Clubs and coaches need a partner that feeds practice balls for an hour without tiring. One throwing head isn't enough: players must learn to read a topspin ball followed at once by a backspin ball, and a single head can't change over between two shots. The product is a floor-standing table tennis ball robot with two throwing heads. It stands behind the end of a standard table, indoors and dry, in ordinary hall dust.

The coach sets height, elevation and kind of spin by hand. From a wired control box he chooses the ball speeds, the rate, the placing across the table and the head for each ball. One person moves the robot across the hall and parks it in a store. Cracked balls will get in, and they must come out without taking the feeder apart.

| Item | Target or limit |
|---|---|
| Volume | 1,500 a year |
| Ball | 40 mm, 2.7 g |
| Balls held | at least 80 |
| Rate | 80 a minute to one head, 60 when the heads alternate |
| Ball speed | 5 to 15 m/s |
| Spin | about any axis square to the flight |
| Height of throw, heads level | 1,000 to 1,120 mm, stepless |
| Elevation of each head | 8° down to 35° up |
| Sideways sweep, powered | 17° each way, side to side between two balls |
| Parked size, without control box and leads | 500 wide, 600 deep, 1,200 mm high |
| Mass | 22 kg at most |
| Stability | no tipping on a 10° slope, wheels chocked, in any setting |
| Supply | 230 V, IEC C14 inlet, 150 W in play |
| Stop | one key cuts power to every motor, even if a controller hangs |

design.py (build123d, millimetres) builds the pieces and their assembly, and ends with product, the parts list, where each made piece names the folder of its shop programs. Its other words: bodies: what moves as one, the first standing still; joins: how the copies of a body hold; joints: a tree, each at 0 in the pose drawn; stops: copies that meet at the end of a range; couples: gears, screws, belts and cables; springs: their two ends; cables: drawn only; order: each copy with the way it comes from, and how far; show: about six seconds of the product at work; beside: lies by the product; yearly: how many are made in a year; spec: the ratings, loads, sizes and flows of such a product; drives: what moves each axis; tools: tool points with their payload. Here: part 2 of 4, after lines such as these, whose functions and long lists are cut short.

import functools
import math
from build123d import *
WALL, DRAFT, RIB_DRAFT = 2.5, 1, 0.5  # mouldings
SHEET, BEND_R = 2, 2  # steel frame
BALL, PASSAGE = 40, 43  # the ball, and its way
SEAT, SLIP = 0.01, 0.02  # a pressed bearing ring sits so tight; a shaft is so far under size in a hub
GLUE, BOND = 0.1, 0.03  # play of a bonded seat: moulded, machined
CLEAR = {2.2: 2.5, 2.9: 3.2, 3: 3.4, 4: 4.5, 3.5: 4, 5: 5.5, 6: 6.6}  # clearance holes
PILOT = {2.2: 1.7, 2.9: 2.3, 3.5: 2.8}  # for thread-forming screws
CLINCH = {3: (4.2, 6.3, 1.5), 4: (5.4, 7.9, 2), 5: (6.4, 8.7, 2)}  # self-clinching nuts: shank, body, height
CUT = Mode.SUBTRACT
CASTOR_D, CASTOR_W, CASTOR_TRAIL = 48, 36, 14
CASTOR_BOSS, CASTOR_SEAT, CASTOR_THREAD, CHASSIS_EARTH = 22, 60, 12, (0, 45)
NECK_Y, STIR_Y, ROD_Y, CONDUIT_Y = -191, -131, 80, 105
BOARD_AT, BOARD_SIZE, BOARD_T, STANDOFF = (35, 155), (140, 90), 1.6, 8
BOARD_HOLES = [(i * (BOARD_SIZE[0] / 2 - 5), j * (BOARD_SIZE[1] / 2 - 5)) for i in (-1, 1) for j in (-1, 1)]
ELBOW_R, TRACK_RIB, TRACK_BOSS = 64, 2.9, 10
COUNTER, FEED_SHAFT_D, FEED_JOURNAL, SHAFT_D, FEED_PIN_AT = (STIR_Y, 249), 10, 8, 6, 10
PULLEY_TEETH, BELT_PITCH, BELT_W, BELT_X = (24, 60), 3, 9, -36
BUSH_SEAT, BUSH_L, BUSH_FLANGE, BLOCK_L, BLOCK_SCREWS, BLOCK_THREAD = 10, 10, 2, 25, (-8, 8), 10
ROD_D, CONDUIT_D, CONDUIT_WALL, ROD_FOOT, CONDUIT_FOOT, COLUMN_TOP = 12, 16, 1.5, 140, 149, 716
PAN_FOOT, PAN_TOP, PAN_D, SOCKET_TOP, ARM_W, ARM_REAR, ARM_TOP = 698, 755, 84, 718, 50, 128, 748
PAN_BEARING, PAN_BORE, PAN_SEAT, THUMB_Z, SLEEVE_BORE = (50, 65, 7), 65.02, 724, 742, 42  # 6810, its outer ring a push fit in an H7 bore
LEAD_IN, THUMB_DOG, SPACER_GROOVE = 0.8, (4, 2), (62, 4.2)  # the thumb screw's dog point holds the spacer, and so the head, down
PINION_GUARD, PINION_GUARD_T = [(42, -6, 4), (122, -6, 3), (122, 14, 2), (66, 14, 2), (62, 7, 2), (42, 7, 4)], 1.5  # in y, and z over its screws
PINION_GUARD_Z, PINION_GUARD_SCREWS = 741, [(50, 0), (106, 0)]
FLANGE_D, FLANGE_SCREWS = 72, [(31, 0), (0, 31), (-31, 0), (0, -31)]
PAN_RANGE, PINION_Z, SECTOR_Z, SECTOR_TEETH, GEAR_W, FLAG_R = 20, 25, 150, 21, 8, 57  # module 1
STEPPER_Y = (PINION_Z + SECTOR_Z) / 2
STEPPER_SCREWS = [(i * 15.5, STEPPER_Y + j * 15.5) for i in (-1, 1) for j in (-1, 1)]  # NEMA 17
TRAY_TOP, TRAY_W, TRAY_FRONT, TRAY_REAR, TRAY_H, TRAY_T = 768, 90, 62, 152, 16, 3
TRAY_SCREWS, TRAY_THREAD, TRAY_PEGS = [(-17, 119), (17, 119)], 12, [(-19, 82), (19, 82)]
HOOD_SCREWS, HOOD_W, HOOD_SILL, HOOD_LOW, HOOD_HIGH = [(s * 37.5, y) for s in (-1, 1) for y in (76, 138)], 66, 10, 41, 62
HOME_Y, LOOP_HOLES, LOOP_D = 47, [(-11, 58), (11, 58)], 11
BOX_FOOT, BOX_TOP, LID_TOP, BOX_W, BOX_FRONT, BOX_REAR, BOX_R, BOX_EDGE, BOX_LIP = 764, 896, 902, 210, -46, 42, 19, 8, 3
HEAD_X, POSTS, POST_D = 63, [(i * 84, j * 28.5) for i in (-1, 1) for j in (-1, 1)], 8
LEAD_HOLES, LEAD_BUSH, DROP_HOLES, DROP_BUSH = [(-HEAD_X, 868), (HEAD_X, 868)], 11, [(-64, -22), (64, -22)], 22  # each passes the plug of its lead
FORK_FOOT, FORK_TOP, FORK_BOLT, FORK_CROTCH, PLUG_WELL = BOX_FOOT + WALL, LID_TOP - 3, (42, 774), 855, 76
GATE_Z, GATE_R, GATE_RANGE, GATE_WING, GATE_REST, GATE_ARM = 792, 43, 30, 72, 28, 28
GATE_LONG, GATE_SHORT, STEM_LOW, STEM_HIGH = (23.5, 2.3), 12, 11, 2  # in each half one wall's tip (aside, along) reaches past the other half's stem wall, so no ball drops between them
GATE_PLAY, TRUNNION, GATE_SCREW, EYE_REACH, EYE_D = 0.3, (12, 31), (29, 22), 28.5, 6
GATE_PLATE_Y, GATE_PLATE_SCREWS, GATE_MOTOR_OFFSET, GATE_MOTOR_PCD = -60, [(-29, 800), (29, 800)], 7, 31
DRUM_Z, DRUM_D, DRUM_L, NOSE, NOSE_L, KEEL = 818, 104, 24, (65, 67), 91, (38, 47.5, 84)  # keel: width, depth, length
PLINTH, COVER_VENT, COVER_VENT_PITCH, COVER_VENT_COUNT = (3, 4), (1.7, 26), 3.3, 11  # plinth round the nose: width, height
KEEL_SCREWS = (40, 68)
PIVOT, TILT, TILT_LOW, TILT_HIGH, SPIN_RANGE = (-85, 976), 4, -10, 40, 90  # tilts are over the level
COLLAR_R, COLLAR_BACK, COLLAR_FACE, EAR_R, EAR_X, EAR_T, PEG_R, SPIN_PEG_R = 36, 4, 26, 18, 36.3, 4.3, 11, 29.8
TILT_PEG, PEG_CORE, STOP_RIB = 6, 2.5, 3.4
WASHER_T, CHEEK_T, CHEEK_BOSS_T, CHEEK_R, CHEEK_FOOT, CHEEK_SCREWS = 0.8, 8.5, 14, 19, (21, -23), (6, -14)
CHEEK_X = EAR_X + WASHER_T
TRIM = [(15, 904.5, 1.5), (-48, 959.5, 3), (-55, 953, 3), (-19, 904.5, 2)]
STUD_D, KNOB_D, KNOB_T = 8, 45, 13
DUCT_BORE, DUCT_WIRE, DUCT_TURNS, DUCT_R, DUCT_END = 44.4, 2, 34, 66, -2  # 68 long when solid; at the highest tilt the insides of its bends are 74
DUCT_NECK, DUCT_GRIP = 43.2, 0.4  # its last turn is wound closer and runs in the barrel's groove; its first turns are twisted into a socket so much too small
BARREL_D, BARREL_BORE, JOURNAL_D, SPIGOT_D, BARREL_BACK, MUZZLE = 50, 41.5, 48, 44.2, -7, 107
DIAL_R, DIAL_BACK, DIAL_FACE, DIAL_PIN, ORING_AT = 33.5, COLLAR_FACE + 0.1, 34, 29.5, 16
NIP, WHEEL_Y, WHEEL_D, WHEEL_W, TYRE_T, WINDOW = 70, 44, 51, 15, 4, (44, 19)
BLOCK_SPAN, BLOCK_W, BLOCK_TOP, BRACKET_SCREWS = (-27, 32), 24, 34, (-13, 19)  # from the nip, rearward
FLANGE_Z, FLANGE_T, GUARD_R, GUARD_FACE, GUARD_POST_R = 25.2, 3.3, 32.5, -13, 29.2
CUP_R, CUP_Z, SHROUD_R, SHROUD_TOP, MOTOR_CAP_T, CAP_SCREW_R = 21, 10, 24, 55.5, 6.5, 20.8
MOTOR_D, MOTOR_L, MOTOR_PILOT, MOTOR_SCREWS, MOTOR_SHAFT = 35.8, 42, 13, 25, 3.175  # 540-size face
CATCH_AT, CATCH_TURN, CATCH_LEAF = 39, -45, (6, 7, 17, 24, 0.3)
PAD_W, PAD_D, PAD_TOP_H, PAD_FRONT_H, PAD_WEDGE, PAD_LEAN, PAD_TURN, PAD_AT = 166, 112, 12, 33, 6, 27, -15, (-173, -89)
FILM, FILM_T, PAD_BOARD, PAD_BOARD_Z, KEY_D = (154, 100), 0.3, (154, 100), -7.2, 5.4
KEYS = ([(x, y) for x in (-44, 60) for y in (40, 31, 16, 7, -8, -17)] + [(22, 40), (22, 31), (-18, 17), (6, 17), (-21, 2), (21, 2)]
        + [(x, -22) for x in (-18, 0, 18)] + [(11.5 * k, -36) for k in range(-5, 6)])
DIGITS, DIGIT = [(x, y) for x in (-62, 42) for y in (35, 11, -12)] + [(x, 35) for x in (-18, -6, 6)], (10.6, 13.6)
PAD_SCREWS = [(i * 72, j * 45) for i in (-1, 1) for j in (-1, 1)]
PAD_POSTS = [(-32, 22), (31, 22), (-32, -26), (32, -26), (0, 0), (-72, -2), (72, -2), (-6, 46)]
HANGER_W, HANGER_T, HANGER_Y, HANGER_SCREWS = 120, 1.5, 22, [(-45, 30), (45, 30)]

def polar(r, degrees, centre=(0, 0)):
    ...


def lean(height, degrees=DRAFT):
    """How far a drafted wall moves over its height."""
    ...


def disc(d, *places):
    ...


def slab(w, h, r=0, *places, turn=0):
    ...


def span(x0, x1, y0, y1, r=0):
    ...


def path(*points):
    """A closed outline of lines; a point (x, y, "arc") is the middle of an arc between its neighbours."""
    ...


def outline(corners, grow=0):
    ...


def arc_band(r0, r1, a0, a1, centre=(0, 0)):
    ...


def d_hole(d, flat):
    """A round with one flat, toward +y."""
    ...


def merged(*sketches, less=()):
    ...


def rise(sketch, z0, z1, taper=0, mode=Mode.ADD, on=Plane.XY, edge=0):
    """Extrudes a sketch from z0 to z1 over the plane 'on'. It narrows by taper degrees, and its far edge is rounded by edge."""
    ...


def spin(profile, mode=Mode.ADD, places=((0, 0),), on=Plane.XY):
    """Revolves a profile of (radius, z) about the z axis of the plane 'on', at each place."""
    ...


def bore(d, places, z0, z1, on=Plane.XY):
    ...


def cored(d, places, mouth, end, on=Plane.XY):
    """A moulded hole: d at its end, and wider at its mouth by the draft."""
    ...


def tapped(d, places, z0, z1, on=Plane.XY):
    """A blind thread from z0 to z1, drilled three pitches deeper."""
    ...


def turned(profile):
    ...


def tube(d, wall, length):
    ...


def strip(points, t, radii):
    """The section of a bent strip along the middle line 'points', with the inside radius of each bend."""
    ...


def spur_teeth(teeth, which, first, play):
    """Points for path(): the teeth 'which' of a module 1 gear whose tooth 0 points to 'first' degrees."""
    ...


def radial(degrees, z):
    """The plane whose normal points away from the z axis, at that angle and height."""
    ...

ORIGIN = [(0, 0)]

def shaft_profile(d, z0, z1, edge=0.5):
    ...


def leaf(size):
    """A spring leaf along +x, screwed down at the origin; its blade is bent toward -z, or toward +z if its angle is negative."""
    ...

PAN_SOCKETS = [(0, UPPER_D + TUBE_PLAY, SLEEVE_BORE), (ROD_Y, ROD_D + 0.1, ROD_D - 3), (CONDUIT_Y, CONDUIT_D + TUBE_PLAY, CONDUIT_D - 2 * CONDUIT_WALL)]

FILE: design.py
PAN_SET_SCREWS = [(ROD_Y, ROD_D), (CONDUIT_Y, CONDUIT_D)]  # the upper riser is bonded: no screw points into the ball's way
SET_SCREW_Z, HOME_SEAT, PAN_FLOOR = 708, 738, 6
CIRCLIP_ROOM = (62.5, SOCKET_TOP + 0.5)  # the lugs of a DIN 471 50 x 2 ring turn in it, under the shoulder for a 6810 bearing


def set_screw_plane(y):
    return Plane((0, y, SET_SCREW_Z), x_dir=(0, 0, 1), z_dir=(1, 0, 0))


def arm_side(side):
    """The drafted side of the housing's arm, with its normal toward +x."""
    return Plane(Pos(side * (ARM_W / 2 + 0.5 - lean(PINION_GUARD_Z - PAN_FOOT)), 0, PINION_GUARD_Z) * Rot(Y=-side * DRAFT) * Plane.YZ.location)


def make_pan_housing(stock=0):
    """With stock, the casting as it leaves its die."""
    r, seat, half, floor, rim = PAN_D / 2, PAN_BORE / 2, ARM_W / 2, PAN_FOOT + PAN_FLOOR, ARM_TOP - 1
    with BuildPart() as part:
        rise(disc(PAN_D + 1), PAN_FOOT, PAN_TOP, DRAFT)
        rise(span(-half - 0.5, half + 0.5, 10, ARM_REAR, 5), PAN_FOOT, rim, DRAFT)
        with BuildPart(mode=CUT):  # the pocket for pinion, home switch and harness
            rise(span(4.5 - half, half - 4.5, r, ARM_REAR - 5, 4), rim, SOCKET_TOP, 2)
            rise(span(6 - half, half - 6, r + 2, ROD_Y - 13, 4), SOCKET_TOP, floor, 2)
            rise(disc(13, *TRAY_SCREWS, *TRAY_PEGS), SOCKET_TOP, rim, 2, CUT)
            rise(span(-7, 7, r - 6, HOME_Y + 6, 3), floor, HOME_SEAT, 2, CUT)
        rise(disc(9.5, *TRAY_SCREWS, *TRAY_PEGS), rim, ARM_TOP + stock, 2)  # pads for the drive plate
        if stock:
            rise(disc(2 * (seat - stock)), PAN_TOP, PAN_SEAT + stock, 2, CUT)
            rise(disc(SLEEVE_BORE - 2 * stock), PAN_SEAT + stock, PAN_FOOT, 2, CUT)
        else:
            spin([(0, PAN_TOP), (seat + LEAD_IN, PAN_TOP), (seat, PAN_TOP - LEAD_IN), (seat, PAN_SEAT), (0, PAN_SEAT)], CUT)
            bore(CIRCLIP_ROOM[0], ORIGIN, CIRCLIP_ROOM[1], PAN_SEAT)
            for y, d, lip in PAN_SOCKETS:
                spin([(0, PAN_FOOT), (d / 2 + LEAD_IN, PAN_FOOT), (d / 2, PAN_FOOT + LEAD_IN), (d / 2, COLUMN_TOP), (lip / 2, COLUMN_TOP), (lip / 2, PAN_SEAT), (0, PAN_SEAT)], CUT, [(0, y)])
            bore(LOOP_D, LOOP_HOLES, PAN_FOOT, SOCKET_TOP)
            bore(4, TRAY_PEGS, ARM_TOP - 6, ARM_TOP)
            tapped(4, TRAY_SCREWS, ARM_TOP, ARM_TOP - TRAY_THREAD)
            tapped(3, [(0, HOME_Y)], HOME_SEAT, HOME_SEAT - 7)
            bore(6, ORIGIN, 0, r + 1, radial(-90, THUMB_Z))  # M6
            for y, _ in PAN_SET_SCREWS:
                bore(5, ORIGIN, 0, half + 1, set_screw_plane(y))  # M5
            for side in (-1, 1):
                bore(3, PINION_GUARD_SCREWS, side, -7 * side, arm_side(side))  # M3
    return part.part


def make_pinion_guard():
    with BuildPart() as part:
        rise(outline(PINION_GUARD), 0, PINION_GUARD_T)
        bore(CLEAR[3], PINION_GUARD_SCREWS, 0, PINION_GUARD_T)
    return part.part


FLANGE_FOOT, FLANGE_TOP = PAN_TOP + 0.5, BOX_FOOT - 3  # the flange covers the upper bearing closely, against dust
SLEEVE_GROOVE = (47, PAN_SEAT - 2.15, PAN_SEAT)  # DIN 471 50


def make_pan_sleeve():
    r, inner, foot, (groove, low, high) = (PAN_BEARING[0] + SEAT) / 2, SLEEVE_BORE / 2, SOCKET_TOP + 1, SLEEVE_GROOVE
    with BuildPart() as part:
        spin([(inner + 1, foot), (r - 0.5, foot), (r, foot + 0.5), (r, low), (groove / 2, low), (groove / 2, high), (r, high), (r, PAN_TOP), (r + 2, PAN_TOP), (r + 2, FLANGE_FOOT),
              (FLANGE_D / 2, FLANGE_FOOT), (FLANGE_D / 2, FLANGE_TOP - 0.5), (FLANGE_D / 2 - 0.5, FLANGE_TOP), (inner, FLANGE_TOP), (inner, foot + 1)])
        bore(4, FLANGE_SCREWS, PAN_TOP, FLANGE_TOP)  # M4
    return part.part


SPACER = (PAN_BEARING[1] - 0.1, 59, PAN_TOP - PAN_SEAT - 2 * PAN_BEARING[2])  # outside, bore, length


def make_bearing_spacer():
    (r, inner), length, (d, w), at = (v / 2 for v in SPACER[:2]), SPACER[2], SPACER_GROOVE, THUMB_Z - PAN_SEAT - PAN_BEARING[2]
    return turned([(inner, 0), (r - 0.5, 0), (r, 0.5), (r, at - w / 2), (d / 2, at - w / 2), (d / 2, at + w / 2), (r, at + w / 2), (r, length - 0.5), (r - 0.5, length), (inner, length)])


THUMB, THUMB_DISH = (17, 8, 10, 3, 13.5), (8, 3)  # head, its height, neck, its length, length of the M6 stem; the dish in its head, and how deep


def make_thumb_screw():
    (d, h, neck, neck_l, stem), (dog, dog_l), (dish, depth) = THUMB, THUMB_DOG, THUMB_DISH
    top = stem + neck_l + h
    return turned([(0, 0), (dog / 2 - 0.3, 0), (dog / 2, 0.3), (dog / 2, dog_l), (2.3, dog_l), (3, dog_l + 0.7), (3, stem - 2), (2.3, stem - 2), (2.3, stem), (neck / 2, stem), (neck / 2, stem + neck_l),
                   (d / 2 - 0.7, stem + neck_l), (d / 2, stem + neck_l + 0.7), (d / 2, top - 0.7), (d / 2 - 0.7, top), (dish / 2, top), (dish / 2, top - depth + 0.3 * dish), (0, top - depth)])


def make_sector():
    foot, under, pad = BOX_FOOT - GEAR_W, FLANGE_TOP, (96, 80, 14)
    side, root = 180 * SECTOR_TEETH / SECTOR_Z + 1, SECTOR_Z / 2 - 1.25
    teeth = spur_teeth(SECTOR_Z, range(-(SECTOR_TEETH // 2), SECTOR_TEETH // 2 + 1), 90, 0.12)
    with BuildPart() as part:
        rise(slab(*pad), BOX_FOOT, foot, DRAFT)
        rise(path(polar(36, 90 - side), polar(root, 90 - side), *teeth, polar(root, 90 + side), polar(36, 90 + side)), foot, BOX_FOOT)
        rise(slab(pad[0] - 2 * WALL, pad[1] - 2 * WALL, pad[2] - WALL), foot, under, DRAFT, CUT)
        rise(arc_band(34, root - 2.2, 92.2 - side, 87.8 + side), foot, under, DRAFT, CUT)
        rise(arc_band(FLAG_R - 1, FLAG_R + 1, 90, 92 + PAN_RANGE), under, ARM_TOP + 1.5, RIB_DRAFT)  # home flag
        bore(PASSAGE, ORIGIN, under, BOX_FOOT)
        bore(CLEAR[4], FLANGE_SCREWS, under, BOX_FOOT)
    return part.part


PINION_HUB, PINION_BORE = (15, 9), 5


def make_pinion():
    with BuildPart() as part:
        rise(path(*spur_teeth(PINION_Z, range(PINION_Z), 0, 0.05)), 0, GEAR_W)
        rise(disc(PINION_HUB[0]), 0, -PINION_HUB[1])
        bore(PINION_BORE + 0.02, ORIGIN, -PINION_HUB[1], GEAR_W)
        bore(4, ORIGIN, 0, PINION_HUB[0] / 2, radial(0, -PINION_HUB[1] / 2))  # M4
    return part.part


TRAY_WAY = (0, 118)


def make_drive_plate():
    half, under = TRAY_W / 2, TRAY_TOP - TRAY_T
    skirt = [(1.5 - half, TRAY_FRONT + 5), (1.5 - half, TRAY_REAR - 1.5), (half - 1.5, TRAY_REAR - 1.5), (half - 1.5, TRAY_FRONT + 5)]
    with BuildPart() as part:
        rise(outline([(-half, TRAY_FRONT, 2), (-half, TRAY_REAR, 5), (half, TRAY_REAR, 5), (half, TRAY_FRONT, 2)]), under, TRAY_TOP)
        rise(strip(skirt, 3, [2, 2]), under, TRAY_TOP - TRAY_H, DRAFT)
        rise(disc(9.5, *TRAY_SCREWS, *TRAY_PEGS), under, ARM_TOP, DRAFT)
        rise(disc(3.95, *TRAY_PEGS), ARM_TOP, ARM_TOP - 4)
        rise(disc(5, *TRAY_PEGS), TRAY_TOP, ARM_TOP + 2.5, DRAFT, CUT)
        cored(CLEAR[4], TRAY_SCREWS, TRAY_TOP, ARM_TOP)
        bore(22.1, [(0, STEPPER_Y)], under, TRAY_TOP)  # NEMA 17 pilot
        bore(9, [TRAY_WAY], under, TRAY_TOP)
        bore(CLEAR[2.9], HOOD_SCREWS, under, TRAY_TOP)
        spin([(0, under), (3.4, under), (1.7, under + 1.9), (1.7, TRAY_TOP), (0, TRAY_TOP)], CUT, STEPPER_SCREWS)
    return part.part


def make_drive_cover():
    with BuildPart() as part:
        for wall, mode in ((0, Mode.ADD), (2, CUT)):
            half = HOOD_W / 2 - wall
            rise(span(1 + wall - TRAY_W / 2, TRAY_W / 2 - 1 - wall, TRAY_FRONT + wall, TRAY_REAR - 1 - wall, 4.5 - wall), 0, HOOD_SILL - wall, DRAFT, mode)
            rise(span(-half, half, TRAY_FRONT + 0.6 + wall, TRAY_REAR - 4 - wall, 4.5 - wall), HOOD_SILL - wall, HOOD_LOW - wall, DRAFT, mode)
            rise(span(0.8 - half, half - 0.8, TRAY_FRONT + 1.4 + wall, TRAY_REAR - 25 - wall, 4.5 - wall), HOOD_LOW - wall, HOOD_HIGH - wall, DRAFT, mode, edge=3 - wall)
        rise(disc(6.2, *HOOD_SCREWS), HOOD_SILL - 2, 0, DRAFT)
        bore(PILOT[2.9], HOOD_SCREWS, 0, HOOD_SILL - 2)
    return part.part


# ================================================================ Diverter
def box_plan(grow):
    return span(-BOX_W / 2 - grow, BOX_W / 2 + grow, BOX_FRONT - grow, BOX_REAR + grow, BOX_R + grow)


def box_face(z):
    """How far the box's front stands before the riser at that height."""
    return -BOX_FRONT - lean(BOX_TOP - z, RIB_DRAFT)


SENSOR_SCREWS, SENSOR_PAD = [polar(GATE_ARM + 10, 90 - s * GATE_RANGE, (0, GATE_Z)) for s in (-1, 1)], 48
HALL_NOSE, HALL_TAIL, HALL_W, HALL_H = 13, 4, 7, 3  # a gate switch about its screw; the nose points at the gate's axis and lies just behind the magnet's path
GATE_WAYS = [(-41, 824), (41, 824)]


def make_diverter_box(front=True):
    """Its front's bosses and holes are formed by a slide."""
    floor, inside = BOX_FOOT + WALL, -BOX_FRONT - WALL - 2
    with BuildPart() as part:
        rise(box_plan(0), BOX_TOP, BOX_FOOT, RIB_DRAFT, edge=BOX_EDGE)
        rise(box_plan(BOX_LIP - 0.8), BOX_TOP, BOX_TOP - 4, DRAFT)
        rise(box_plan(-WALL), BOX_TOP, floor, RIB_DRAFT, CUT, edge=BOX_EDGE - WALL)
        rise(slab(12, 2, 0, *[(i * 14, j * (PASSAGE / 2 + WALL + 1.1)) for i in (-1, 1) for j in (-1, 1)]), floor, floor + 3, DRAFT)  # ribs that locate the Y-channel
        rise(slab(2, 10, 0, *[(i * (PASSAGE / 2 + TRACK_RIB + 1.2), j * 13) for i in (-1, 1) for j in (-1, 1)]), floor, floor + 3, DRAFT)
        bore(PASSAGE, ORIGIN, BOX_FOOT, floor)
        bore(CLEAR[4], FLANGE_SCREWS + POSTS, BOX_FOOT, floor)
        bore(8.5, [(0, FLANGE_SCREWS[1][1])], floor, floor + 1)  # a flat seat for the rear screw
        bore(DROP_BUSH, DROP_HOLES, BOX_FOOT, floor + 1)
        if front:
            rise(disc(8, *GATE_PLATE_SCREWS), inside + 3, -GATE_PLATE_Y, DRAFT, on=Plane.XZ)
            cored(PILOT[3.5] - 0.1, GATE_PLATE_SCREWS, -GATE_PLATE_Y, inside + 4, Plane.XZ)
            rise(disc(7, *SENSOR_SCREWS), inside + 3, SENSOR_PAD, DRAFT, on=Plane.XZ)
            rise(disc(7, *[polar(20, 90 + s * (GATE_RANGE + 27.5), (0, GATE_Z)) for s in (-1, 1)]), inside + 3, ARM_SPAN[2], DRAFT, on=Plane.XZ)  # the gate's end stops
            for d, places in ((PILOT[2.9], SENSOR_SCREWS), (16, [(0, GATE_Z)]), (LEAD_BUSH, LEAD_HOLES + GATE_WAYS)):
                bore(d, places, inside, SENSOR_PAD, Plane.XZ)
    return part.part


CHEEK_BOLTS = [(h * HEAD_X + s * (CHEEK_X + CHEEK_T / 2 - 0.5), y) for h in (-1, 1) for s in (-1, 1) for y in CHEEK_SCREWS]
SOCKET_H, DUCT_D = 7, DUCT_BORE + 2 * DUCT_WIRE


def make_diverter_lid():
    sockets = [(-HEAD_X, 0), (HEAD_X, 0)]
    with BuildPart() as part:
        rise(box_plan(BOX_LIP + 0.6), BOX_TOP, LID_TOP, DRAFT, edge=0.8)
        rise(box_plan(-0.4), BOX_TOP, FORK_TOP, DRAFT, CUT)
        rise(disc(DUCT_D + 5, *sockets), LID_TOP, LID_TOP + SOCKET_H, DRAFT)
        rise(disc(DUCT_D - DUCT_GRIP, *sockets), LID_TOP + SOCKET_H, LID_TOP, RIB_DRAFT, CUT)
        rise(slab(30, 2, 0, *[(x, j * (PASSAGE / 2 + WALL + 1.1)) for x, _ in sockets for j in (-1, 1)]), FORK_TOP, BOX_TOP, DRAFT)
        bore(DUCT_BORE, sockets, FORK_TOP, LID_TOP)
        bore(CLEAR[4], POSTS, FORK_TOP, LID_TOP)
        rise(disc(6.2, *CHEEK_BOLTS), BOX_TOP, FORK_TOP, DRAFT, CUT)
        bore(CLEAR[2.9], CHEEK_BOLTS, FORK_TOP, LID_TOP)
    return part.part


POST_L, POST_THREAD = FORK_TOP - FORK_FOOT, 10


def make_post():
    with BuildPart() as part:
        spin(shaft_profile(POST_D, 0, POST_L))
        tapped(4, ORIGIN, 0, POST_THREAD)
        tapped(4, ORIGIN, POST_L, POST_L - POST_THREAD)
    return part.part


def fork_arcs():
    """A branch's middle line is an S of two like arcs from the gate's rim to the lid's socket: their radius and centres, and its greatest lean."""
    x, z = polar(GATE_R + 1, 90 - GATE_RANGE, (0, GATE_Z))
    u, w = Vector(*polar(1, -GATE_RANGE, (1, 0))), Vector(x - HEAD_X, z - FORK_TOP)
    a, b = u.dot(u) - 4, u.dot(w)
    r = -(b + math.sqrt(b * b - a * w.dot(w))) / a
    low, high = polar(r, -GATE_RANGE, (x, z)), (HEAD_X - r, FORK_TOP)
    return r, low, high, math.degrees(math.atan2(high[1] - low[1], low[0] - high[0]))


FORK_R, FORK_LOW, FORK_HIGH, FORK_LEAN = fork_arcs()
EYE_TURN = math.degrees((GATE_REST + 1.5 * BALL - GATE_R - 1) / FORK_R) - 2 * FORK_LEAN + GATE_RANGE  # it looks at the waist between a branch's first two balls
EYE, EYE_BOLT = (polar(FORK_R + off, EYE_TURN, FORK_HIGH) for off in (0, EYE_REACH))
FORK_BOLTS = [(s * x, z) for x, z in (FORK_BOLT, EYE_BOLT) for s in (-1, 1)] + [(0, FORK_CROTCH)]
FORK_BACK = PASSAGE / 2 + WALL


def flip(points):
    return [(-p[0], *p[1:]) for p in points]


def fork_line(off, start=0):
    """A branch's wall in (x, z), 'off' outside its middle line; it begins 'start' degrees along the first arc."""
    first = GATE_RANGE + start
    return [polar(FORK_R - off, 180 - first, FORK_LOW), (*polar(FORK_R - off, 180 - (first + FORK_LEAN) / 2, FORK_LOW), "arc"), polar(FORK_R - off, 180 - FORK_LEAN, FORK_LOW),
            (*polar(FORK_R + off, -FORK_LEAN / 2, FORK_HIGH), "arc"), polar(FORK_R + off, 0, FORK_HIGH)]


def gate_well(grow):
    """The room that the gate's web swings in."""
    r, under = GATE_R + 1 + grow, STEM_LOW + grow
    x = math.sqrt(r * r - under * under)
    return path((x, GATE_Z - under), (0, GATE_Z + r, "arc"), (-x, GATE_Z - under))


def make_y_channel():
    half, back, well = PASSAGE / 2, FORK_BACK, FORK_BACK + GATE_PLAY
    edge, outer = fork_line(half + TRACK_RIB + 0.3), fork_line(half) + fork_line(half + TRACK_RIB)[::-1]
    crotch = fork_line(-half, 3) + fork_line(-half - TRACK_RIB, 4)[::-1]
    high_wall, foot = span(half, half + TRACK_RIB, GATE_Z - STEM_LOW - 1, GATE_Z - STEM_HIGH), FORK_BOLT[0] + 7
    with BuildPart() as part:
        rise(merged(path(*edge, *flip(edge)[::-1]), span(-foot, foot, FORK_FOOT, GATE_Z + 38), disc(14, *FORK_BOLTS[2:]), less=[disc(PLUG_WELL, (0, FORK_TOP))]), half, back)
        rise(gate_well(WALL), back, well + WALL, DRAFT)
        rise(gate_well(0), half, well, mode=CUT)
        for wall in (outer, flip(outer), crotch + flip(crotch)[::-1]):
            rise(path(*wall), half, 0, RIB_DRAFT)
        for side in (-1, 1):
            rise(span(side * half, side * (half + TRACK_RIB), FORK_FOOT, GATE_Z - STEM_LOW), half, 0, RIB_DRAFT)
        rise(high_wall, well, half)
        rise(high_wall, half, 0.8, RIB_DRAFT)
        rise(disc(9, *FORK_BOLTS), half, 0, RIB_DRAFT)
        rise(disc(TRUNNION[0] + 5, (0, GATE_Z)), well + WALL, TRUNNION[1], DRAFT)
        cored(TRUNNION[0] + 0.15, [(0, GATE_Z)], well, TRUNNION[1])
        bore(EYE_D + 0.2, [EYE, *flip([EYE])], half, back)
        cored(CLEAR[4], FORK_BOLTS, 0, back)
    return part.part


GATE_SHAFT, SHAFT_FLAT, GATE_SEAT = (23.7, 40), 2.5, 3.5  # its rear and front end; the seat of a gate screw's head


def gate_wall(start):
    """A wall of the gate's way from 'start' along it, and the wing that runs on from its mouth."""
    half, inside, (aside, along) = PASSAGE / 2, GATE_R - WALL, GATE_LONG
    mouth, tip = math.sqrt(GATE_R ** 2 - half ** 2), 90 - GATE_WING
    x, root = aside + (half - aside) * (start - along) / (mouth - along), math.degrees(math.acos((half + WALL + 0.2) / inside))
    return [(x, start), (half, mouth), (*polar(GATE_R, (tip + root) / 2), "arc"), polar(GATE_R, tip), polar(inside, tip), (*polar(inside, (tip + root) / 2), "arc"), polar(inside, root),
            (x + WALL, start + 3), (x + 0.8, start)]


def make_gate():
    """Half of the drum; two make one, each screwed to the other."""
    half, back, (d, end), (x, y) = PASSAGE / 2, FORK_BACK, TRUNNION, GATE_SCREW
    short, long = gate_wall(GATE_SHORT), flip(gate_wall(GATE_LONG[1]))
    flare = lean(end - GATE_SHAFT[0], RIB_DRAFT)
    with BuildPart() as part:
        rise(path(short[3], (0, GATE_R, "arc"), long[3], long[4], long[7], long[8], long[0], polar(8, 245), (*polar(8, 285), "arc"), polar(8, 330), (17, GATE_SHORT), short[8], short[4]), half, back)
        for wall in (short, long):
            rise(path(*wall), half, 0, RIB_DRAFT)
        rise(disc(9.4, (x, y), (-x, y)), half, 0, RIB_DRAFT)
        rise(disc(6, (-x, y)), 0, -1.2)  # pilot
        rise(disc(d), back, end, RIB_DRAFT)
        rise(d_hole(SHAFT_D + 2 * flare, SHAFT_FLAT + flare), end, GATE_SHAFT[0] - 0.2, RIB_DRAFT, CUT)
        bore(6.1, [(x, y)], 0, 1.3)
        bore(CLEAR[2.9], [(x, y)], 0, GATE_SEAT)
        cored(6, [(x, y)], back, GATE_SEAT)
        cored(PILOT[2.9] - 0.1, [(-x, y)], -1.2, 7)
        cored(6, [(-x, y)], back, 9)
    return part.part


def make_gate_shaft():
    with BuildPart() as part:
        spin(shaft_profile(SHAFT_D, *GATE_SHAFT))
        rise(span(-5, 5, SHAFT_FLAT, 5), *GATE_SHAFT, mode=CUT)
    return part.part


ARM_SPAN, MAGNET = (TRUNNION[1] + 0.3, 52.4, 55.6), (6, 2)  # the hub's rear end, the arm's two faces


def make_gate_arm():
    rear, low, high = ARM_SPAN
    with BuildPart() as part:
        rise(path((-6.2, 0), (0, -6.2, "arc"), (6.2, 0), (5, GATE_ARM), (0, GATE_ARM + 5, "arc"), (-5, GATE_ARM)), low, high, DRAFT)
        rise(disc(12), low, rear, RIB_DRAFT)
        for mouth in (rear, high):  # each shaft's end wedges in the middle
            flare = lean(mouth - GATE_SHAFT[1], RIB_DRAFT)
            rise(d_hole(SHAFT_D + 2 * flare, SHAFT_FLAT + flare), mouth, GATE_SHAFT[1], RIB_DRAFT, CUT)
        bore(MAGNET[0] + GLUE, [(0, GATE_ARM)], low, low + MAGNET[1])
    return part.part


GATE_MOTOR_SCREWS = [polar(GATE_MOTOR_PCD / 2, a, (0, GATE_Z + GATE_MOTOR_OFFSET)) for a in (0, 60, 120, 180)]
COVER_BASE = box_face(DRUM_Z)
KEEL_FLOOR = DRUM_Z - KEEL[1] + WALL  # inside, at the drum's rim; it rises by the draft


def keel_at(distance, lift=0):
    """(distance from the riser, z) of the keel's inside, that far from the drum's rim."""
    return COVER_BASE - lean(KEEL[1], RIB_DRAFT) + distance, KEEL_FLOOR + lean(distance, DRAFT - RIB_DRAFT) + lift


GATE_BRACKET_LINE = [(SHEET / 2 - GATE_PLATE_Y, 785), keel_at(SHEET / 2 - GATE_PLATE_Y - keel_at(0)[0], SHEET / 2), keel_at(76, SHEET / 2)]
GATE_BRACKET_W, GATE_BRACKET_HOLES = 26, [(12.2, [(0, GATE_Z)]), (CLEAR[3], GATE_MOTOR_SCREWS), (CLEAR[3.5], GATE_PLATE_SCREWS)]
GATE_BRACKET_FACE = [(s * x, *rest) for s in (1, -1) for x, *rest in [(GATE_BRACKET_W / 2, 782), (GATE_BRACKET_W / 2, 785), (34, 794, 5), (34, 806, 5), (13, 819, 5)][::s]]


def make_gate_bracket():
    face = -GATE_PLATE_Y
    with BuildPart() as part:
        rise(outline(GATE_BRACKET_FACE), face, face + SHEET, on=Plane.XZ)
        rise(strip([(-a, z) for a, z in GATE_BRACKET_LINE], SHEET, [BEND_R]), -GATE_BRACKET_W / 2, GATE_BRACKET_W / 2, on=Plane.YZ)
        for d, places in GATE_BRACKET_HOLES:
            bore(d, places, face, face + SHEET, Plane.XZ)
        for distance in KEEL_SCREWS:
            bore(CLINCH[3][0], ORIGIN, -1, SHEET + 1, keel_plane(distance))
    return part.part


def keel_plane(distance):
    a, z = keel_at(distance)
    return Plane((0, -a, z), x_dir=(1, 0, 0), z_dir=(0, lean(1, DRAFT - RIB_DRAFT), 1))


COVER_VENTS = [(COVER_VENT_PITCH * (k - (COVER_VENT_COUNT - 1) / 2), DRUM_L + 20) for k in range(COVER_VENT_COUNT)]


def make_gate_cover(vents=True, drilled=True):
    """In (x, height over the drum's middle, distance from the box)."""
    with BuildPart() as part:
        for wall, mode in ((0, Mode.ADD), (WALL, CUT)):
            rise(disc(DRUM_D - 2 * wall), 0, DRUM_L - wall, DRAFT, mode, edge=3.5 - wall)
            rise(slab(NOSE[0] - 2 * wall, NOSE[1] - 2 * wall, 7 - wall), 0, NOSE_L - wall, DRAFT, mode, edge=4 - wall)
            rise(slab(*(side + 2 * (PLINTH[0] - wall) for side in NOSE), 7 + PLINTH[0] - wall), 0, DRUM_L + PLINTH[1] - wall, DRAFT, mode, edge=1.5 * (not wall))
            rise(span(wall - KEEL[0] / 2, KEEL[0] / 2 - wall, wall - KEEL[1], 0, 5 - wall), 0, KEEL[2] - wall, DRAFT, mode)
        rise(slab(48, 50, 3), NOSE_L, NOSE_L - 0.4, mode=CUT)  # seat of the name label
        if vents:
            rise(slab(*COVER_VENT, 0, *COVER_VENTS), -NOSE[0], NOSE[0], mode=CUT, on=Plane.YZ)
        if drilled:
            bore(CLEAR[3], [(0, distance) for distance in KEEL_SCREWS], KEEL[1] - 6, KEEL[1] + 1, Plane.XZ)
    return part.part


# ================================================================ Necks and heads
def cheek_plan(grow):
    rear, front = CHEEK_FOOT
    return outline([(rear + 3, LID_TOP - 3), (PIVOT[0] + 10, PIVOT[1] + 12), (PIVOT[0] + 3, PIVOT[1] - 6), (front + 2.5, LID_TOP - 3)], grow)


def make_right_cheek(sole=True):
    """In (y, z, x from its inner face). A slide forms its sole and screw holes."""
    stop = math.degrees(math.asin(((TILT_PEG + STOP_RIB) / 2 - lean(CHEEK_BOSS_T, RIB_DRAFT)) / PEG_R))
    with BuildPart() as part:
        rise(cheek_plan(0), 0, CHEEK_T, DRAFT)
        rise(disc(2 * CHEEK_R, PIVOT), 0, CHEEK_BOSS_T, DRAFT, edge=1)
        with BuildPart(mode=CUT):  # hollow on the inner side
            rise(cheek_plan(-WALL), 0, CHEEK_T - WALL, DRAFT)
            rise(merged(span(-40, 40, LID_TOP - 9, LID_TOP + WALL), slab(7, 22, 0, *[(y, LID_TOP) for y in CHEEK_SCREWS])), CHEEK_T, 0, DRAFT, CUT)
            rise(disc(2 * CHEEK_R, PIVOT), CHEEK_T, 0, DRAFT, CUT)
        with BuildPart(mode=CUT):
            rise(disc(2 * CHEEK_R - 8, PIVOT), 0, CHEEK_BOSS_T - 3.5, DRAFT)
            rise(disc(STUD_D + 6, PIVOT), CHEEK_BOSS_T, 0, DRAFT, CUT)
            for turn, w in ((180 - TILT_LOW + stop, STOP_RIB), (180 - TILT_HIGH - stop, STOP_RIB), (40, 2.3), (-70, 2.3)):  # the first two ribs end the tilt
                rise(slab(CHEEK_R, w, 0, polar(CHEEK_R / 2, turn, PIVOT), turn=turn), CHEEK_BOSS_T, 0, RIB_DRAFT, CUT)
        rise(outline(TRIM, 0.2), CHEEK_T, CHEEK_T - 0.4, mode=CUT)
        cored(STUD_D + 0.05, [PIVOT], CHEEK_BOSS_T, 0)
        rise(span(-50, 50, LID_TOP - 10, LID_TOP), -1, CHEEK_BOSS_T, mode=CUT)
        if sole:
            bore(PILOT[2.9], [(y, CHEEK_T / 2 - 0.5) for y in CHEEK_SCREWS], -LID_TOP, -LID_TOP - 8.5, Plane.XZ)
    return part.part


def make_left_cheek(sole=True):
    with BuildPart() as part:
        add(make_right_cheek(sole))
        mirror(about=Plane.XY, mode=Mode.REPLACE)
    return part.part


TRIM_T = 0.8


def make_cheek_trim():
    with BuildPart() as part:
        rise(outline(TRIM), 0, TRIM_T)
    return part.part


FRICTION_WASHER = (2 * EAR_R, 29)


def make_friction_washer():
    return tube(FRICTION_WASHER[0], (FRICTION_WASHER[0] - FRICTION_WASHER[1]) / 2, WASHER_T)

def make_collar(pivots=True):
    """Ring and sleeve on a web. Slides form the ears' faces, pegs and holes."""
    r, inner, web, back, face = COLLAR_R, JOURNAL_D / 2 + 0.1, ORING_AT, COLLAR_BACK, COLLAR_FACE
    stop = SPIN_RANGE + math.degrees(math.asin(3 / SPIN_PEG_R))
    with BuildPart() as part:
        spin([(r, back), (r - 0.4, face - 1.5), (r - 1.5, face), (r - 3, face), (r - 3.2, web + 1.5), (inner + 2.7, web + 1.5), (inner + 2.5, face), (inner + 0.1, face), (inner, web),
              (inner + 0.1, back + 2), (inner + 2.5, back + 2), (inner + 2.7, web - 1.5), (r - 3.2, web - 1.5), (r - 3, back)])
        for side in (1, -1):
            rise(slab(8, 2.1, 0, polar(SPIN_PEG_R, 90 + side * stop), turn=90 + side * stop), web, face - 0.5, RIB_DRAFT)  # ends of the spin
            with BuildPart():
                rise(path((EAR_R + 0.2, back), (EAR_R, 0), (0, -EAR_R, "arc"), (-EAR_R, 0), (-EAR_R - 0.2, back), (-7.5, back + 3), (-7, EAR_R + 3), (7, EAR_R + 3), (7.5, back + 3)),
                     side * (EAR_X - EAR_T - 1), side * EAR_X, on=Plane.YZ)
                inside = lambda z: side * (EAR_X - EAR_T + lean(back - z, RIB_DRAFT))
                rise(path((0, back), (inside(back), back), (inside(-30), -30), (0, -30)), -30, 30, mode=CUT, on=Plane.XZ)
                spin([(0, back), (r - 2, back), (r - 2, face), (0, face)], CUT)
            rise(span(side * (EAR_X - EAR_T - lean(web - 1 - back, RIB_DRAFT)), side * (r - 1.5), -7, 7), web - 1, back, RIB_DRAFT)  # seat of the stud's head
            if pivots:
                rise(merged(disc(FRICTION_WASHER[1] - 0.3), less=[span(s * 6.8, s * EAR_R, back, EAR_R) for s in (-1, 1)]), side * EAR_X, side * (EAR_X + WASHER_T - 0.3), on=Plane.YZ)
                rise(disc(TILT_PEG, (0, PEG_R)), side * EAR_X, side * (CHEEK_X + 2.5), on=Plane.YZ)
                bore(STUD_D, ORIGIN, side * (r - 6), side * CHEEK_X, Plane.YZ)
                bore(PEG_CORE, [(0, PEG_R)], side * (EAR_X - 2), side * (CHEEK_X + 2.5), Plane.YZ)
    return part.part


STUD_HEAD, STUD_SHANK, STUD_END = (13, 2.5), 16, 29  # from the head's underside


def make_stud():
    r, (head, h) = STUD_D / 2, STUD_HEAD
    return turned([(0, -h), (head / 2 - 0.4, -h), (head / 2, 0.4 - h), (head / 2, 0), (r + 0.03, 0), (r + 0.03, EAR_T + 0.5), (r - 0.03, EAR_T + 0.8), (r - 0.03, STUD_SHANK - 0.5),
                   (r - 0.5, STUD_SHANK), (2.3, STUD_SHANK), (2.3, STUD_SHANK + 2), (3, STUD_SHANK + 2), (3, STUD_END - 0.7), (2.3, STUD_END), (0, STUD_END)])


KNOB_NECK, KNOB_DIAL = (30, 2.5), (40, 0.8)


def make_tilt_knob():
    r, top, (neck, h) = KNOB_D / 2, KNOB_NECK[1] + KNOB_T, KNOB_NECK
    with BuildPart() as part:
        spin([(0, 0), (neck / 2, 0), (neck / 2, h), (r - 1, h), (r, h + 1), (r, top - 1), (r - 1, top), (KNOB_DIAL[0] / 2, top), (KNOB_DIAL[0] / 2, top - KNOB_DIAL[1]), (0, top - KNOB_DIAL[1])])
        bore(6, ORIGIN, 0, top)  # M6
    return part.part


DIAL_D, DIAL_T, TICKS, TICK_R, TICK_L = KNOB_DIAL[0] - 0.4, 1, range(-30, 211, 20), 16, 3


def make_knob_dial():
    with BuildPart() as part:
        rise(disc(DIAL_D), 0, DIAL_T)
        for turn in TICKS:
            rise(slab(TICK_L, 0.3, 0, polar(TICK_R, turn), turn=turn), DIAL_T, DIAL_T - 0.3, mode=CUT)
    return part.part


def make_dial_ring(drilled=True):
    inner, back = JOURNAL_D / 2 + 0.2, DIAL_BACK
    with BuildPart() as part:
        spin([(DIAL_R, back), (DIAL_R - 0.1, back + 2.5), (DIAL_R - 4, DIAL_FACE), (inner, DIAL_FACE), (inner + 0.08, back), (inner + 2.2, back), (inner + 2.4, DIAL_FACE - 2.2),
              (DIAL_R - 5, DIAL_FACE - 2.2), (DIAL_R - 2.3, back + 2), (DIAL_R - 2.2, back)])
        rise(slab(5, 7, 0, (0, -28.5), (0, 28.5)), back + 4, back, DRAFT)
        rise(slab(5, 4.5, 0, (0, -27.3), (0, 27.3)), back + 6.5, back + 4)
        rise(disc(4, (0, SPIN_PEG_R)), back, back - 5, DRAFT)
        for turn in range(0, 360, 45):  # one tick for each kind of spin
            rise(slab(3, 1, 0, polar(DIAL_R - 6, turn), turn=turn), DIAL_FACE, DIAL_FACE - 0.4, mode=CUT)
        if drilled:
            bore(2, ORIGIN, 0, DIAL_R + 1, radial(-90, DIAL_PIN))
    return part.part


BARREL_CLIP, BARREL_ORING = (45.5, COLLAR_BACK + 0.15, COLLAR_BACK + 2), (44.9, ORING_AT - 1.35, ORING_AT + 1.35)  # DIN 471 48 and O-ring 44 x 2: diameter, from, to
DUCT_GROOVE = (DUCT_NECK - 0.2, DUCT_END - DUCT_WIRE - 0.25, DUCT_END + 0.25)
CATCH_SLOT = (CATCH_AT + 13.5, 19, 7)  # middle, length, width


def make_barrel():
    r, inner, journal, spigot = BARREL_D / 2, BARREL_BORE / 2, JOURNAL_D / 2, SPIGOT_D / 2
    groove = lambda d, low, high, rim=journal: [(rim, low), (d / 2, low), (d / 2, high), (rim, high)]
    with BuildPart() as part:
        spin([(inner + 0.3, BARREL_BACK), (spigot - 0.55, BARREL_BACK), (spigot, BARREL_BACK + 1.2), *groove(*DUCT_GROOVE, spigot), (spigot, 0),
              (journal - 0.6, 0), (journal, 1.5), *groove(*BARREL_CLIP), *groove(*BARREL_ORING),
              (journal, DIAL_FACE), (r, DIAL_FACE), (r, MUZZLE - 0.8), (r - 0.8, MUZZLE), (inner + 0.5, MUZZLE), (inner, MUZZLE - 0.5), (inner, BARREL_BACK + 2)])
        rise(slab(WINDOW[1], WINDOW[0], WINDOW[1] / 2, (0, NIP)), -r, r, mode=CUT, on=Plane.XZ)
        bore(4, [(0, NIP - s) for s in BRACKET_SCREWS], -r, r, Plane.YZ)  # M4
        bore(2, ORIGIN, 0, r, radial(-90, DIAL_PIN))
        rise(slab(CATCH_SLOT[1], CATCH_SLOT[2], CATCH_SLOT[2] / 2), 0, r, mode=CUT, on=radial(CATCH_TURN, CATCH_SLOT[0]))
        bore(3, ORIGIN, 0, r, radial(CATCH_TURN, CATCH_AT))  # M3
    return part.part


def make_ball_catch():
    return leaf(CATCH_LEAF)


GUARD_POSTS = [polar(GUARD_POST_R, a) for a in (6, 90, 174)]
CAP_POSTS = [polar(CAP_SCREW_R, a) for a in (0, 90, 180, 270)]
MOTOR_HOLES = [(-MOTOR_SCREWS / 2, 0), (MOTOR_SCREWS / 2, 0)]
MOTOR_FACE, FLANGE_FACE, SADDLE, BRACKET_SEAT = CUP_Z + WALL, FLANGE_Z + FLANGE_T, 23.6, 29


def make_motor_bracket():
    """About the wheel's axis; x points back along the barrel, whose axis lies at y = -WHEEL_Y."""
    (front, rear), low, high = BLOCK_SPAN, -WHEEL_Y - BLOCK_W / 2, -WHEEL_Y + BLOCK_W / 2
    screws = [(s, -WHEEL_Y) for s in BRACKET_SCREWS]
    with BuildPart() as part:
        rise(path(polar(GUARD_R, -4), (0, GUARD_R, "arc"), polar(GUARD_R, 184), (front, -16), (front, low), (rear, low), (rear, -6)), FLANGE_Z, FLANGE_FACE, DRAFT)
        rise(span(front + 0.1, rear - 0.1, low + 0.1, high), FLANGE_FACE, BLOCK_TOP, DRAFT, edge=0.8)
        rise(span(front + 0.1, rear - 0.1, low + 0.1, high), FLANGE_Z, SADDLE, DRAFT)
        rise(disc(2 * SHROUD_R + 0.6), FLANGE_FACE, SHROUD_TOP, RIB_DRAFT)
        rise(disc(2 * CUP_R), FLANGE_Z, CUP_Z, DRAFT)
        with BuildPart(mode=CUT):
            rise(disc(2 * SHROUD_R - 3.8), SHROUD_TOP, FLANGE_FACE, RIB_DRAFT)
            rise(disc(5, *CAP_POSTS), FLANGE_FACE, SHROUD_TOP, RIB_DRAFT, CUT)
        rise(disc(MOTOR_D + 0.7), FLANGE_FACE, MOTOR_FACE, RIB_DRAFT, CUT)
        with BuildPart(mode=CUT):  # the block is cored from the barrel's side
            rise(span(front + WALL, rear - WALL, low + WALL, high - WALL, 1), SADDLE, BLOCK_TOP - WALL, DRAFT)
            rise(disc(12, *screws), BLOCK_TOP, SADDLE, DRAFT, CUT)
        bore(BARREL_D, [(-WHEEL_Y, 0)], front - 1, rear + 1, Plane.YZ)
        rise(disc(7.8, *screws), BLOCK_TOP, BRACKET_SEAT, DRAFT, CUT)
        bore(CLEAR[4], screws, SADDLE, BRACKET_SEAT)
        bore(MOTOR_PILOT + 0.1, ORIGIN, CUP_Z, MOTOR_FACE)
        bore(CLEAR[3], MOTOR_HOLES, CUP_Z, MOTOR_FACE)
        bore(CLEAR[2.2], GUARD_POSTS, FLANGE_Z, FLANGE_FACE)
        cored(PILOT[2.2] - 0.15, CAP_POSTS, SHROUD_TOP, SHROUD_TOP - 14)
    return part.part


LEAD_TURN, LEAD_D, LEAD_GRIP, CAP_SEAT = 65, 3.5, 3.1, 3.5  # the cap's notch pinches the lead


def make_motor_cap(notch=True):
    r, t = SHROUD_R + 0.1, MOTOR_CAP_T
    with BuildPart() as part:
        spin([(r, 0), (r - 0.1, t - 0.8), (r - 0.9, t), (15, t), (12, t - 0.9), (0, t - 0.9), (0, t - 2.5), (12.3, t - 2.5), (15.3, t - 1.8), (r - 2.1, t - 1.8), (r - 2, 0)])
        rise(disc(6.2, *CAP_POSTS), t - 1.8, 0, DRAFT)
        bore(4.5, CAP_POSTS, CAP_SEAT, t)
        bore(CLEAR[2.2], CAP_POSTS, 0, CAP_SEAT)
        bore(3.2, [polar(9, a) for a in (0, 90, 180, 270)], 0, t)  # vents
        if notch:
            rise(slab(2 * LEAD_GRIP, LEAD_D + 0.6), r - 3, r + 1, mode=CUT, on=radial(LEAD_TURN, 0))
    return part.part


def make_guard():
    r, inside = GUARD_R, GUARD_FACE + 2
    with BuildPart() as part:
        rise(merged(path(polar(r, -1), (0, r, "arc"), polar(r, 181)), disc(21)), inside, GUARD_FACE, DRAFT)
        rise(arc_band(r - 2.3, r - 0.05, 0, 180), inside, FLANGE_Z, RIB_DRAFT)
        rise(disc(5.2, *GUARD_POSTS), inside, FLANGE_Z, RIB_DRAFT)
        bore(15, ORIGIN, GUARD_FACE, inside)
        rise(disc(2.9, *GUARD_POSTS), GUARD_FACE, FLANGE_Z - 12, RIB_DRAFT, CUT)
        cored(PILOT[2.2] - 0.15, GUARD_POSTS, FLANGE_Z, FLANGE_Z - 12)
    return part.part


HUB_R, HUB_SEAT, HUB_FACE, HUB_RIM = WHEEL_D / 2 - TYRE_T, 1.5, -10, (2, 11)  # the rim's thickness and width
TYRE_LIP, TYRE_KEYS = 16, (12, 17.8, 2.6)  # the tyre reaches round the rim to this radius, and through the web in so many holes, on that radius, of that size
ARBOR_D, ARBOR_SPIGOT, ARBOR_FLATS = 12, 8, 6


def two_flats(d, across):
    x, y = math.sqrt(d * d - across * across) / 2, across / 2
    return path((x, -y), (d / 2, 0, "arc"), (x, y), (-x, y), (-d / 2, 0, "arc"), (-x, -y))


def make_wheel_hub():
    r, inside, w, web, (count, circle, d) = HUB_R, HUB_R - HUB_RIM[0], HUB_RIM[1] / 2, HUB_SEAT - WALL, TYRE_KEYS
    with BuildPart() as part:
        spin([(0, HUB_SEAT), (inside - 0.1, HUB_SEAT), (inside, w), (r - 0.1, w), (r, 0), (r - 0.1, -w), (inside, -w), (inside - 0.1, web), (9, web), (6.5, web - 2), (6.2, HUB_FACE), (0, HUB_FACE)])
        middle = (HUB_SEAT + HUB_FACE) / 2
        for mouth in (HUB_SEAT, HUB_FACE):
            play = 0.04 + 2 * lean(mouth - middle, RIB_DRAFT)
            rise(two_flats(ARBOR_SPIGOT + play, ARBOR_FLATS + play), mouth, middle, RIB_DRAFT, CUT)
        bore(d, [polar(circle, 360 * (k + 0.5) / count) for k in range(count)], web, HUB_SEAT)
    return part.part


def tyre_body():
    r, w = WHEEL_D / 2, WHEEL_W / 2
    return turned([(TYRE_LIP, 0), (TYRE_LIP + 1, -w), (r - 0.6, -w), (r - 0.08, 0.6 - w), (r, 0), (r - 0.08, w - 0.6), (r - 0.6, w), (TYRE_LIP + 1, w)])


def make_tyre():
    """40 Shore A, moulded on its hub: the pair gives 3 mm to the ball and grips it with about 25 N."""
    with BuildPart() as part:
        add(tyre_body())
        add(make_wheel_hub(), mode=CUT)
    return part.part


ARBOR_BACK, ARBOR_END, ARBOR_DEPTH, ARBOR_THREAD, ARBOR_SCREW = 7.8, HUB_FACE + 0.2, 7, 6, 4.7
ARBOR_BORE, MOTOR_FLAT = MOTOR_SHAFT + SLIP, 1.15  # it slips on the motor's shaft, and its set screw bears on the shaft's flat


def make_arbor():
    r, body, spigot, floor = ARBOR_BORE / 2, ARBOR_D / 2, ARBOR_SPIGOT / 2, ARBOR_BACK - ARBOR_DEPTH
    with BuildPart() as part:
        spin([(r, ARBOR_BACK), (body - 0.3, ARBOR_BACK), (body, ARBOR_BACK - 0.3), (body, HUB_SEAT), (spigot, HUB_SEAT), (spigot, ARBOR_END + 0.5), (spigot - 0.5, ARBOR_END), (0, ARBOR_END),
              (0, floor - 0.9), (r, floor)])
        for side in (-1, 1):
            rise(span(-spigot, spigot, side * ARBOR_FLATS / 2, side * body), ARBOR_END, HUB_SEAT, mode=CUT)
        tapped(4, ORIGIN, ARBOR_END, ARBOR_END + ARBOR_THREAD)
        bore(3, ORIGIN, 0, body, radial(90, ARBOR_SCREW))  # M3
    return part.part


# ================================================================ Control box
def pad_floor(lift=0):
    """The plane of the wedge's underside, lifted by so much; its normal points into the box."""
    return Plane((0, 0, lift - PAD_FRONT_H - lean(PAD_D / 2, PAD_WEDGE)), x_dir=(1, 0, 0), z_dir=(0, lean(1, PAD_WEDGE), 1))


KEY_HOLE = KEY_D + 0.5
WINDOWS = [(DIGIT, at) for at in DIGITS[:6]] + [((DIGIT[0] + DIGITS[8][0] - DIGITS[6][0], DIGIT[1]), DIGITS[7])]  # size, middle; the counter's three digits share one


def pad_openings():
    return merged(disc(KEY_HOLE, *KEYS), *[slab(*size, 0, at) for size, at in WINDOWS])


def make_control_top():
    with BuildPart() as part:
        rise(slab(PAD_W, PAD_D, 5), -PAD_TOP_H, 0, 2, edge=1.5)
        rise(slab(PAD_W - 2 * WALL, PAD_D - 2 * WALL, 2.5), -PAD_TOP_H, -WALL, 2, CUT)
        rise(slab(FILM[0] + 0.4, FILM[1] + 0.4, 2), 0, -FILM_T, mode=CUT)
        rise(disc(6.4, *PAD_SCREWS), -WALL, PAD_BOARD_Z, DRAFT)
        bore(PILOT[2.9], PAD_SCREWS, PAD_BOARD_Z, 0)  # the key panel covers them
        rise(pad_openings(), -WALL, 0, mode=CUT)
    return part.part


PAD_SCREW_SEAT, PAD_LEAD = -14, (-20, -24)


def make_control_base(drilled=True):
    under = PAD_BOARD_Z - BOARD_T
    with BuildPart() as part:
        rise(slab(PAD_W, PAD_D, 5), -PAD_TOP_H, -60, 2)
        split(bisect_by=pad_floor(), keep=Keep.TOP)
        with BuildPart(mode=CUT):
            rise(slab(PAD_W - 2 * WALL, PAD_D - 2 * WALL, 2.5), -PAD_TOP_H, -60, 2)
            split(bisect_by=pad_floor(WALL), keep=Keep.TOP)
        with BuildPart():
            rise(disc(12.4, *PAD_SCREWS), -50, PAD_SCREW_SEAT + 2, DRAFT)
            rise(disc(8, *PAD_SCREWS), PAD_SCREW_SEAT + 2, under, DRAFT)
            rise(disc(4.4, *PAD_POSTS), -50, under, RIB_DRAFT)  # they back the board under the keys
            split(bisect_by=pad_floor(1), keep=Keep.TOP)
        rise(disc(7.6, *PAD_SCREWS), -50, PAD_SCREW_SEAT, DRAFT, CUT)
        bore(CLEAR[2.9], PAD_SCREWS, -50, under)
        if drilled:
            bore(CLEAR[3], HANGER_SCREWS, -1, WALL + 1, pad_floor())
            bore(8, [PAD_LEAD], -PAD_D / 2 - 1, 4 - PAD_D / 2, Plane.XZ)
    return part.part


def make_key_panel():
    with BuildPart() as part:
        rise(slab(*FILM, 2), 0, FILM_T)
        rise(pad_openings(), 0, FILM_T, mode=CUT)
    return part.part


KEY_REACH = 2.8  # over the board: 0.3 clear of the switches, which stand 2.5 high


def make_keypad():
    web = -WALL - 1
    with BuildPart() as part:
        rise(span(-54, 67, -42, 46, 3), web, -WALL)
        rise(slab(DIGIT[0] + 3, DIGIT[1] + 2, 0, *DIGITS), web, -WALL, mode=CUT)
        rise(disc(12, KEYS[-11]), web, -WALL)
        rise(disc(3, *PAD_POSTS[:5]), web, PAD_BOARD_Z, 2)  # feet on the board
        spin([(0, PAD_BOARD_Z + KEY_REACH), (1.5, PAD_BOARD_Z + KEY_REACH), (1.6, web), (KEY_D / 2, web), (KEY_D / 2 - 0.1, 0.8), (KEY_D / 2 - 0.6, 1.3), (0, 1.3)], places=KEYS)
    return part.part


def circuit_board(size, holes):
    with BuildPart() as part:
        rise(slab(*size, 2), 0, BOARD_T)
        bore(3.2, holes, 0, BOARD_T)
    return part.part


def make_control_board():
    return circuit_board(PAD_BOARD, PAD_SCREWS)


def make_main_board():
    return circuit_board(BOARD_SIZE, BOARD_HOLES)


PAD_FRONT_EDGE = lean(PAD_FRONT_H - PAD_TOP_H, 2) - PAD_D / 2 / math.cos(math.radians(PAD_WEDGE))


def hanger_line():
    """The hook that hangs the box on the table's edge, and props it on the floor; in (y, z) of the wedge's underside."""
    slope, back = math.radians(PAD_LEAN - PAD_WEDGE), HANGER_Y + 24
    drop = (back - PAD_FRONT_EDGE) * math.tan(slope) - HANGER_T / 2 / math.cos(slope)
    return [(HANGER_Y, -HANGER_T / 2), (back, -HANGER_T / 2), (back, -drop), (back - 20 * math.cos(slope), 20 * math.sin(slope) - drop)]


def make_hanger():
    with BuildPart() as part:
        rise(strip(hanger_line(), HANGER_T, [HANGER_T, HANGER_T]), -HANGER_W / 2, HANGER_W / 2, on=Plane.YZ)
        bore(CLINCH[3][0], HANGER_SCREWS, -HANGER_T, 0)
    return part.part


# ================================================================ Bought parts
HEADS_OF = {"ISO4762": {3: (5.5, 3), 4: (7, 4), 5: (8.5, 5), 6: (10, 6)}, "ISO7380": {4: (7.6, 2.2), 5: (9.5, 2.75)}, "ISO7045": {3: (5.6, 2.4), 4: (8, 3.1)},
            "TAPPING": {2.2: (4.2, 1.8), 2.9: (5.5, 2.4), 3.5: (6.6, 2.9)}}


def hexagon(across):
    return path(*[polar(across / math.sqrt(3), 60 * k) for k in range(6)])


@functools.cache
def screw(name):
    kind, size = name.split()
    d, length = (float(v) for v in size.lstrip("M").split("x"))
    r = d / 2
    tip = [(0, -length), (0.1 * d, -length), (r, 0.8 * d - length)] if kind == "TAPPING" else [(0, -length), (0.38 * d, -length), (r, 0.12 * d - length)]
    with BuildPart() as part:
        if kind == "ISO4026":
            h = 0
            spin(tip + [(r, 0), (0, 0)])
        elif kind == "ISO10642":
            h = 0
            spin(tip + [(r, -0.62 * d), (1.12 * d, 0), (0, 0)])
        else:
            w, h = HEADS_OF[kind][d]
            crown = [(w / 2, 0.9 * h), (0.45 * w, h)] if kind == "ISO4762" else [(w / 2, (0.15 if kind == "ISO7380" else 0.45) * h), (0.42 * w, 0.78 * h, "arc"), (0.28 * w, h)]
            spin(tip + [(r, 0), (w / 2, 0), *crown, (0, h)])
        if kind in ("ISO7045", "TAPPING"):
            rise(merged(slab(0.9 * d, 0.22 * d), slab(0.22 * d, 0.9 * d)), h, 0.4 * h, mode=CUT)
        else:
            rise(hexagon({"ISO4762": 0.8, "ISO4026": 0.5}.get(kind, 0.64) * d), h, h - 0.45 * d, mode=CUT)
    return part.part


def locknut(d):
    across, h, top = {4: (7, 3.2, 5), 6: (10, 5.2, 7)}[d]
    with BuildPart() as part:
        rise(hexagon(across), 0, h)
        spin([(0, h), (0.47 * across, h), (0.4 * across, top), (0, top)])
        bore(d, ORIGIN, 0, top)
    return part.part


def clinch_nut(d):
    shank, body, h = CLINCH[d]
    return turned([(d / 2, -0.9), (shank / 2, -0.9), (shank / 2, 0), (body / 2, 0), (body / 2, h), (d / 2, h)])


def pin(d, length):
    return turned(shaft_profile(d, 0, length, 0.2))


def e_clip(groove, outside, t):
    with BuildPart() as part:
        rise(merged(disc(outside), less=[disc(groove), path((-0.42 * groove, 0), (0.42 * groove, 0), (0.5 * groove, outside), (-0.5 * groove, outside))]), 0, t)
    return part.part


def circlip(groove, width, t):
    with BuildPart() as part:
        rise(arc_band(groove / 2, groove / 2 + width, 94, 446), 0, t)
    return part.part


def o_ring(inside, cord):
    with BuildPart() as part:
        Torus((inside + cord) / 2, cord / 2)
    return part.part


def inner_ring(d, outside, width):
    return tube(d + 0.33 * (outside - d), 0.165 * (outside - d), width)


def outer_ring(d, outside, width, flange=0):
    """With its balls and shields."""
    r, shield = outside / 2, (d + 0.33 * (outside - d)) / 2 + 0.05
    race = r - 0.17 * (outside - d)
    rim = [(flange / 2, 0), (flange / 2, 1), (r, 1)] if flange else [(r, 0)]
    return turned([(shield, 0.3), (race, 0.3), (race, 0), *rim, (r, width), (race, width), (race, width - 0.3), (shield, width - 0.3)])


def bush():
    r = BUSH_SEAT / 2 + SEAT
    return turned([(3.02, -BUSH_L), (r, -BUSH_L), (r, 0), (7, 0), (7, BUSH_FLANGE), (3.02, BUSH_FLANGE)])


def grommet(hole, inside, sheet, lip=1.5):
    r = hole / 2
    return turned([(inside / 2, -1.5), (r + 1.5, -1.5), (r + 1.5, 0), (r, 0), (r, sheet), (r + lip, sheet), (r + lip, sheet + 1.5), (inside / 2, sheet + 1.5)])


def castor_stem():
    with BuildPart() as part:
        spin([(0, -32), (4, -32), (4, 10), (0, 10)])
        rise(hexagon(13), -4.5, 0)
    return part.part


def castor_fork():
    axle, r, top = (-CASTOR_TRAIL, CASTOR_D / 2), CASTOR_D / 2, CASTOR_SEAT - 4.55
    with BuildPart() as part:
        rise(disc(CASTOR_D - 8, axle), -7, 7, on=Plane.YZ)
        rise(arc_band(r - 5, r + 2, 0, 170, axle), -7, 7, on=Plane.YZ)
        rise(arc_band(r + 0.7, r + 2.4, 35, 150, axle), 2 - CASTOR_W / 2, CASTOR_W / 2 - 2, on=Plane.YZ)
        rise(span(-44, -33, 35, 38), -7, 7, on=Plane.YZ)  # brake pedal
        rise(disc(13.6), 20, top - 3)
        rise(disc(10.5), top - 3, top)
        bore(8.1, ORIGIN, 27, top)
        bore(6.1, [axle], -8, 8, Plane.YZ)
    return part.part


def castor_wheels():
    r, w = CASTOR_D / 2, CASTOR_W / 2
    side = [(3, 7.2), (r - 1, 7.2), (r, 8.2), (r, w - 2), (r - 2, w), (r - 4, w), (r - 4.5, w - 0.8), (0, w)]
    return turned([(a, -b) for a, b in side[::-1]] + side)


PULLEY_D = [teeth * BELT_PITCH / math.pi for teeth in PULLEY_TEETH]
PULLEY_HUB, PULLEY_SCREW = (9, 24), 14.5


def pulley(d, shaft, hub):
    r, w = d / 2 - 0.4, BELT_W + 1
    with BuildPart() as part:
        spin([(shaft / 2, -1.5), (r + 3, -1.5), (r + 3, -0.5), (r, -0.5), (r, w - 0.5), (r + 3, w - 0.5), (r + 3, w + 0.5), (hub, w + 0.5), (hub, 18.5), (shaft / 2, 18.5)])
        bore(4, ORIGIN, 0, hub, radial(90, PULLEY_SCREW))
    return part.part
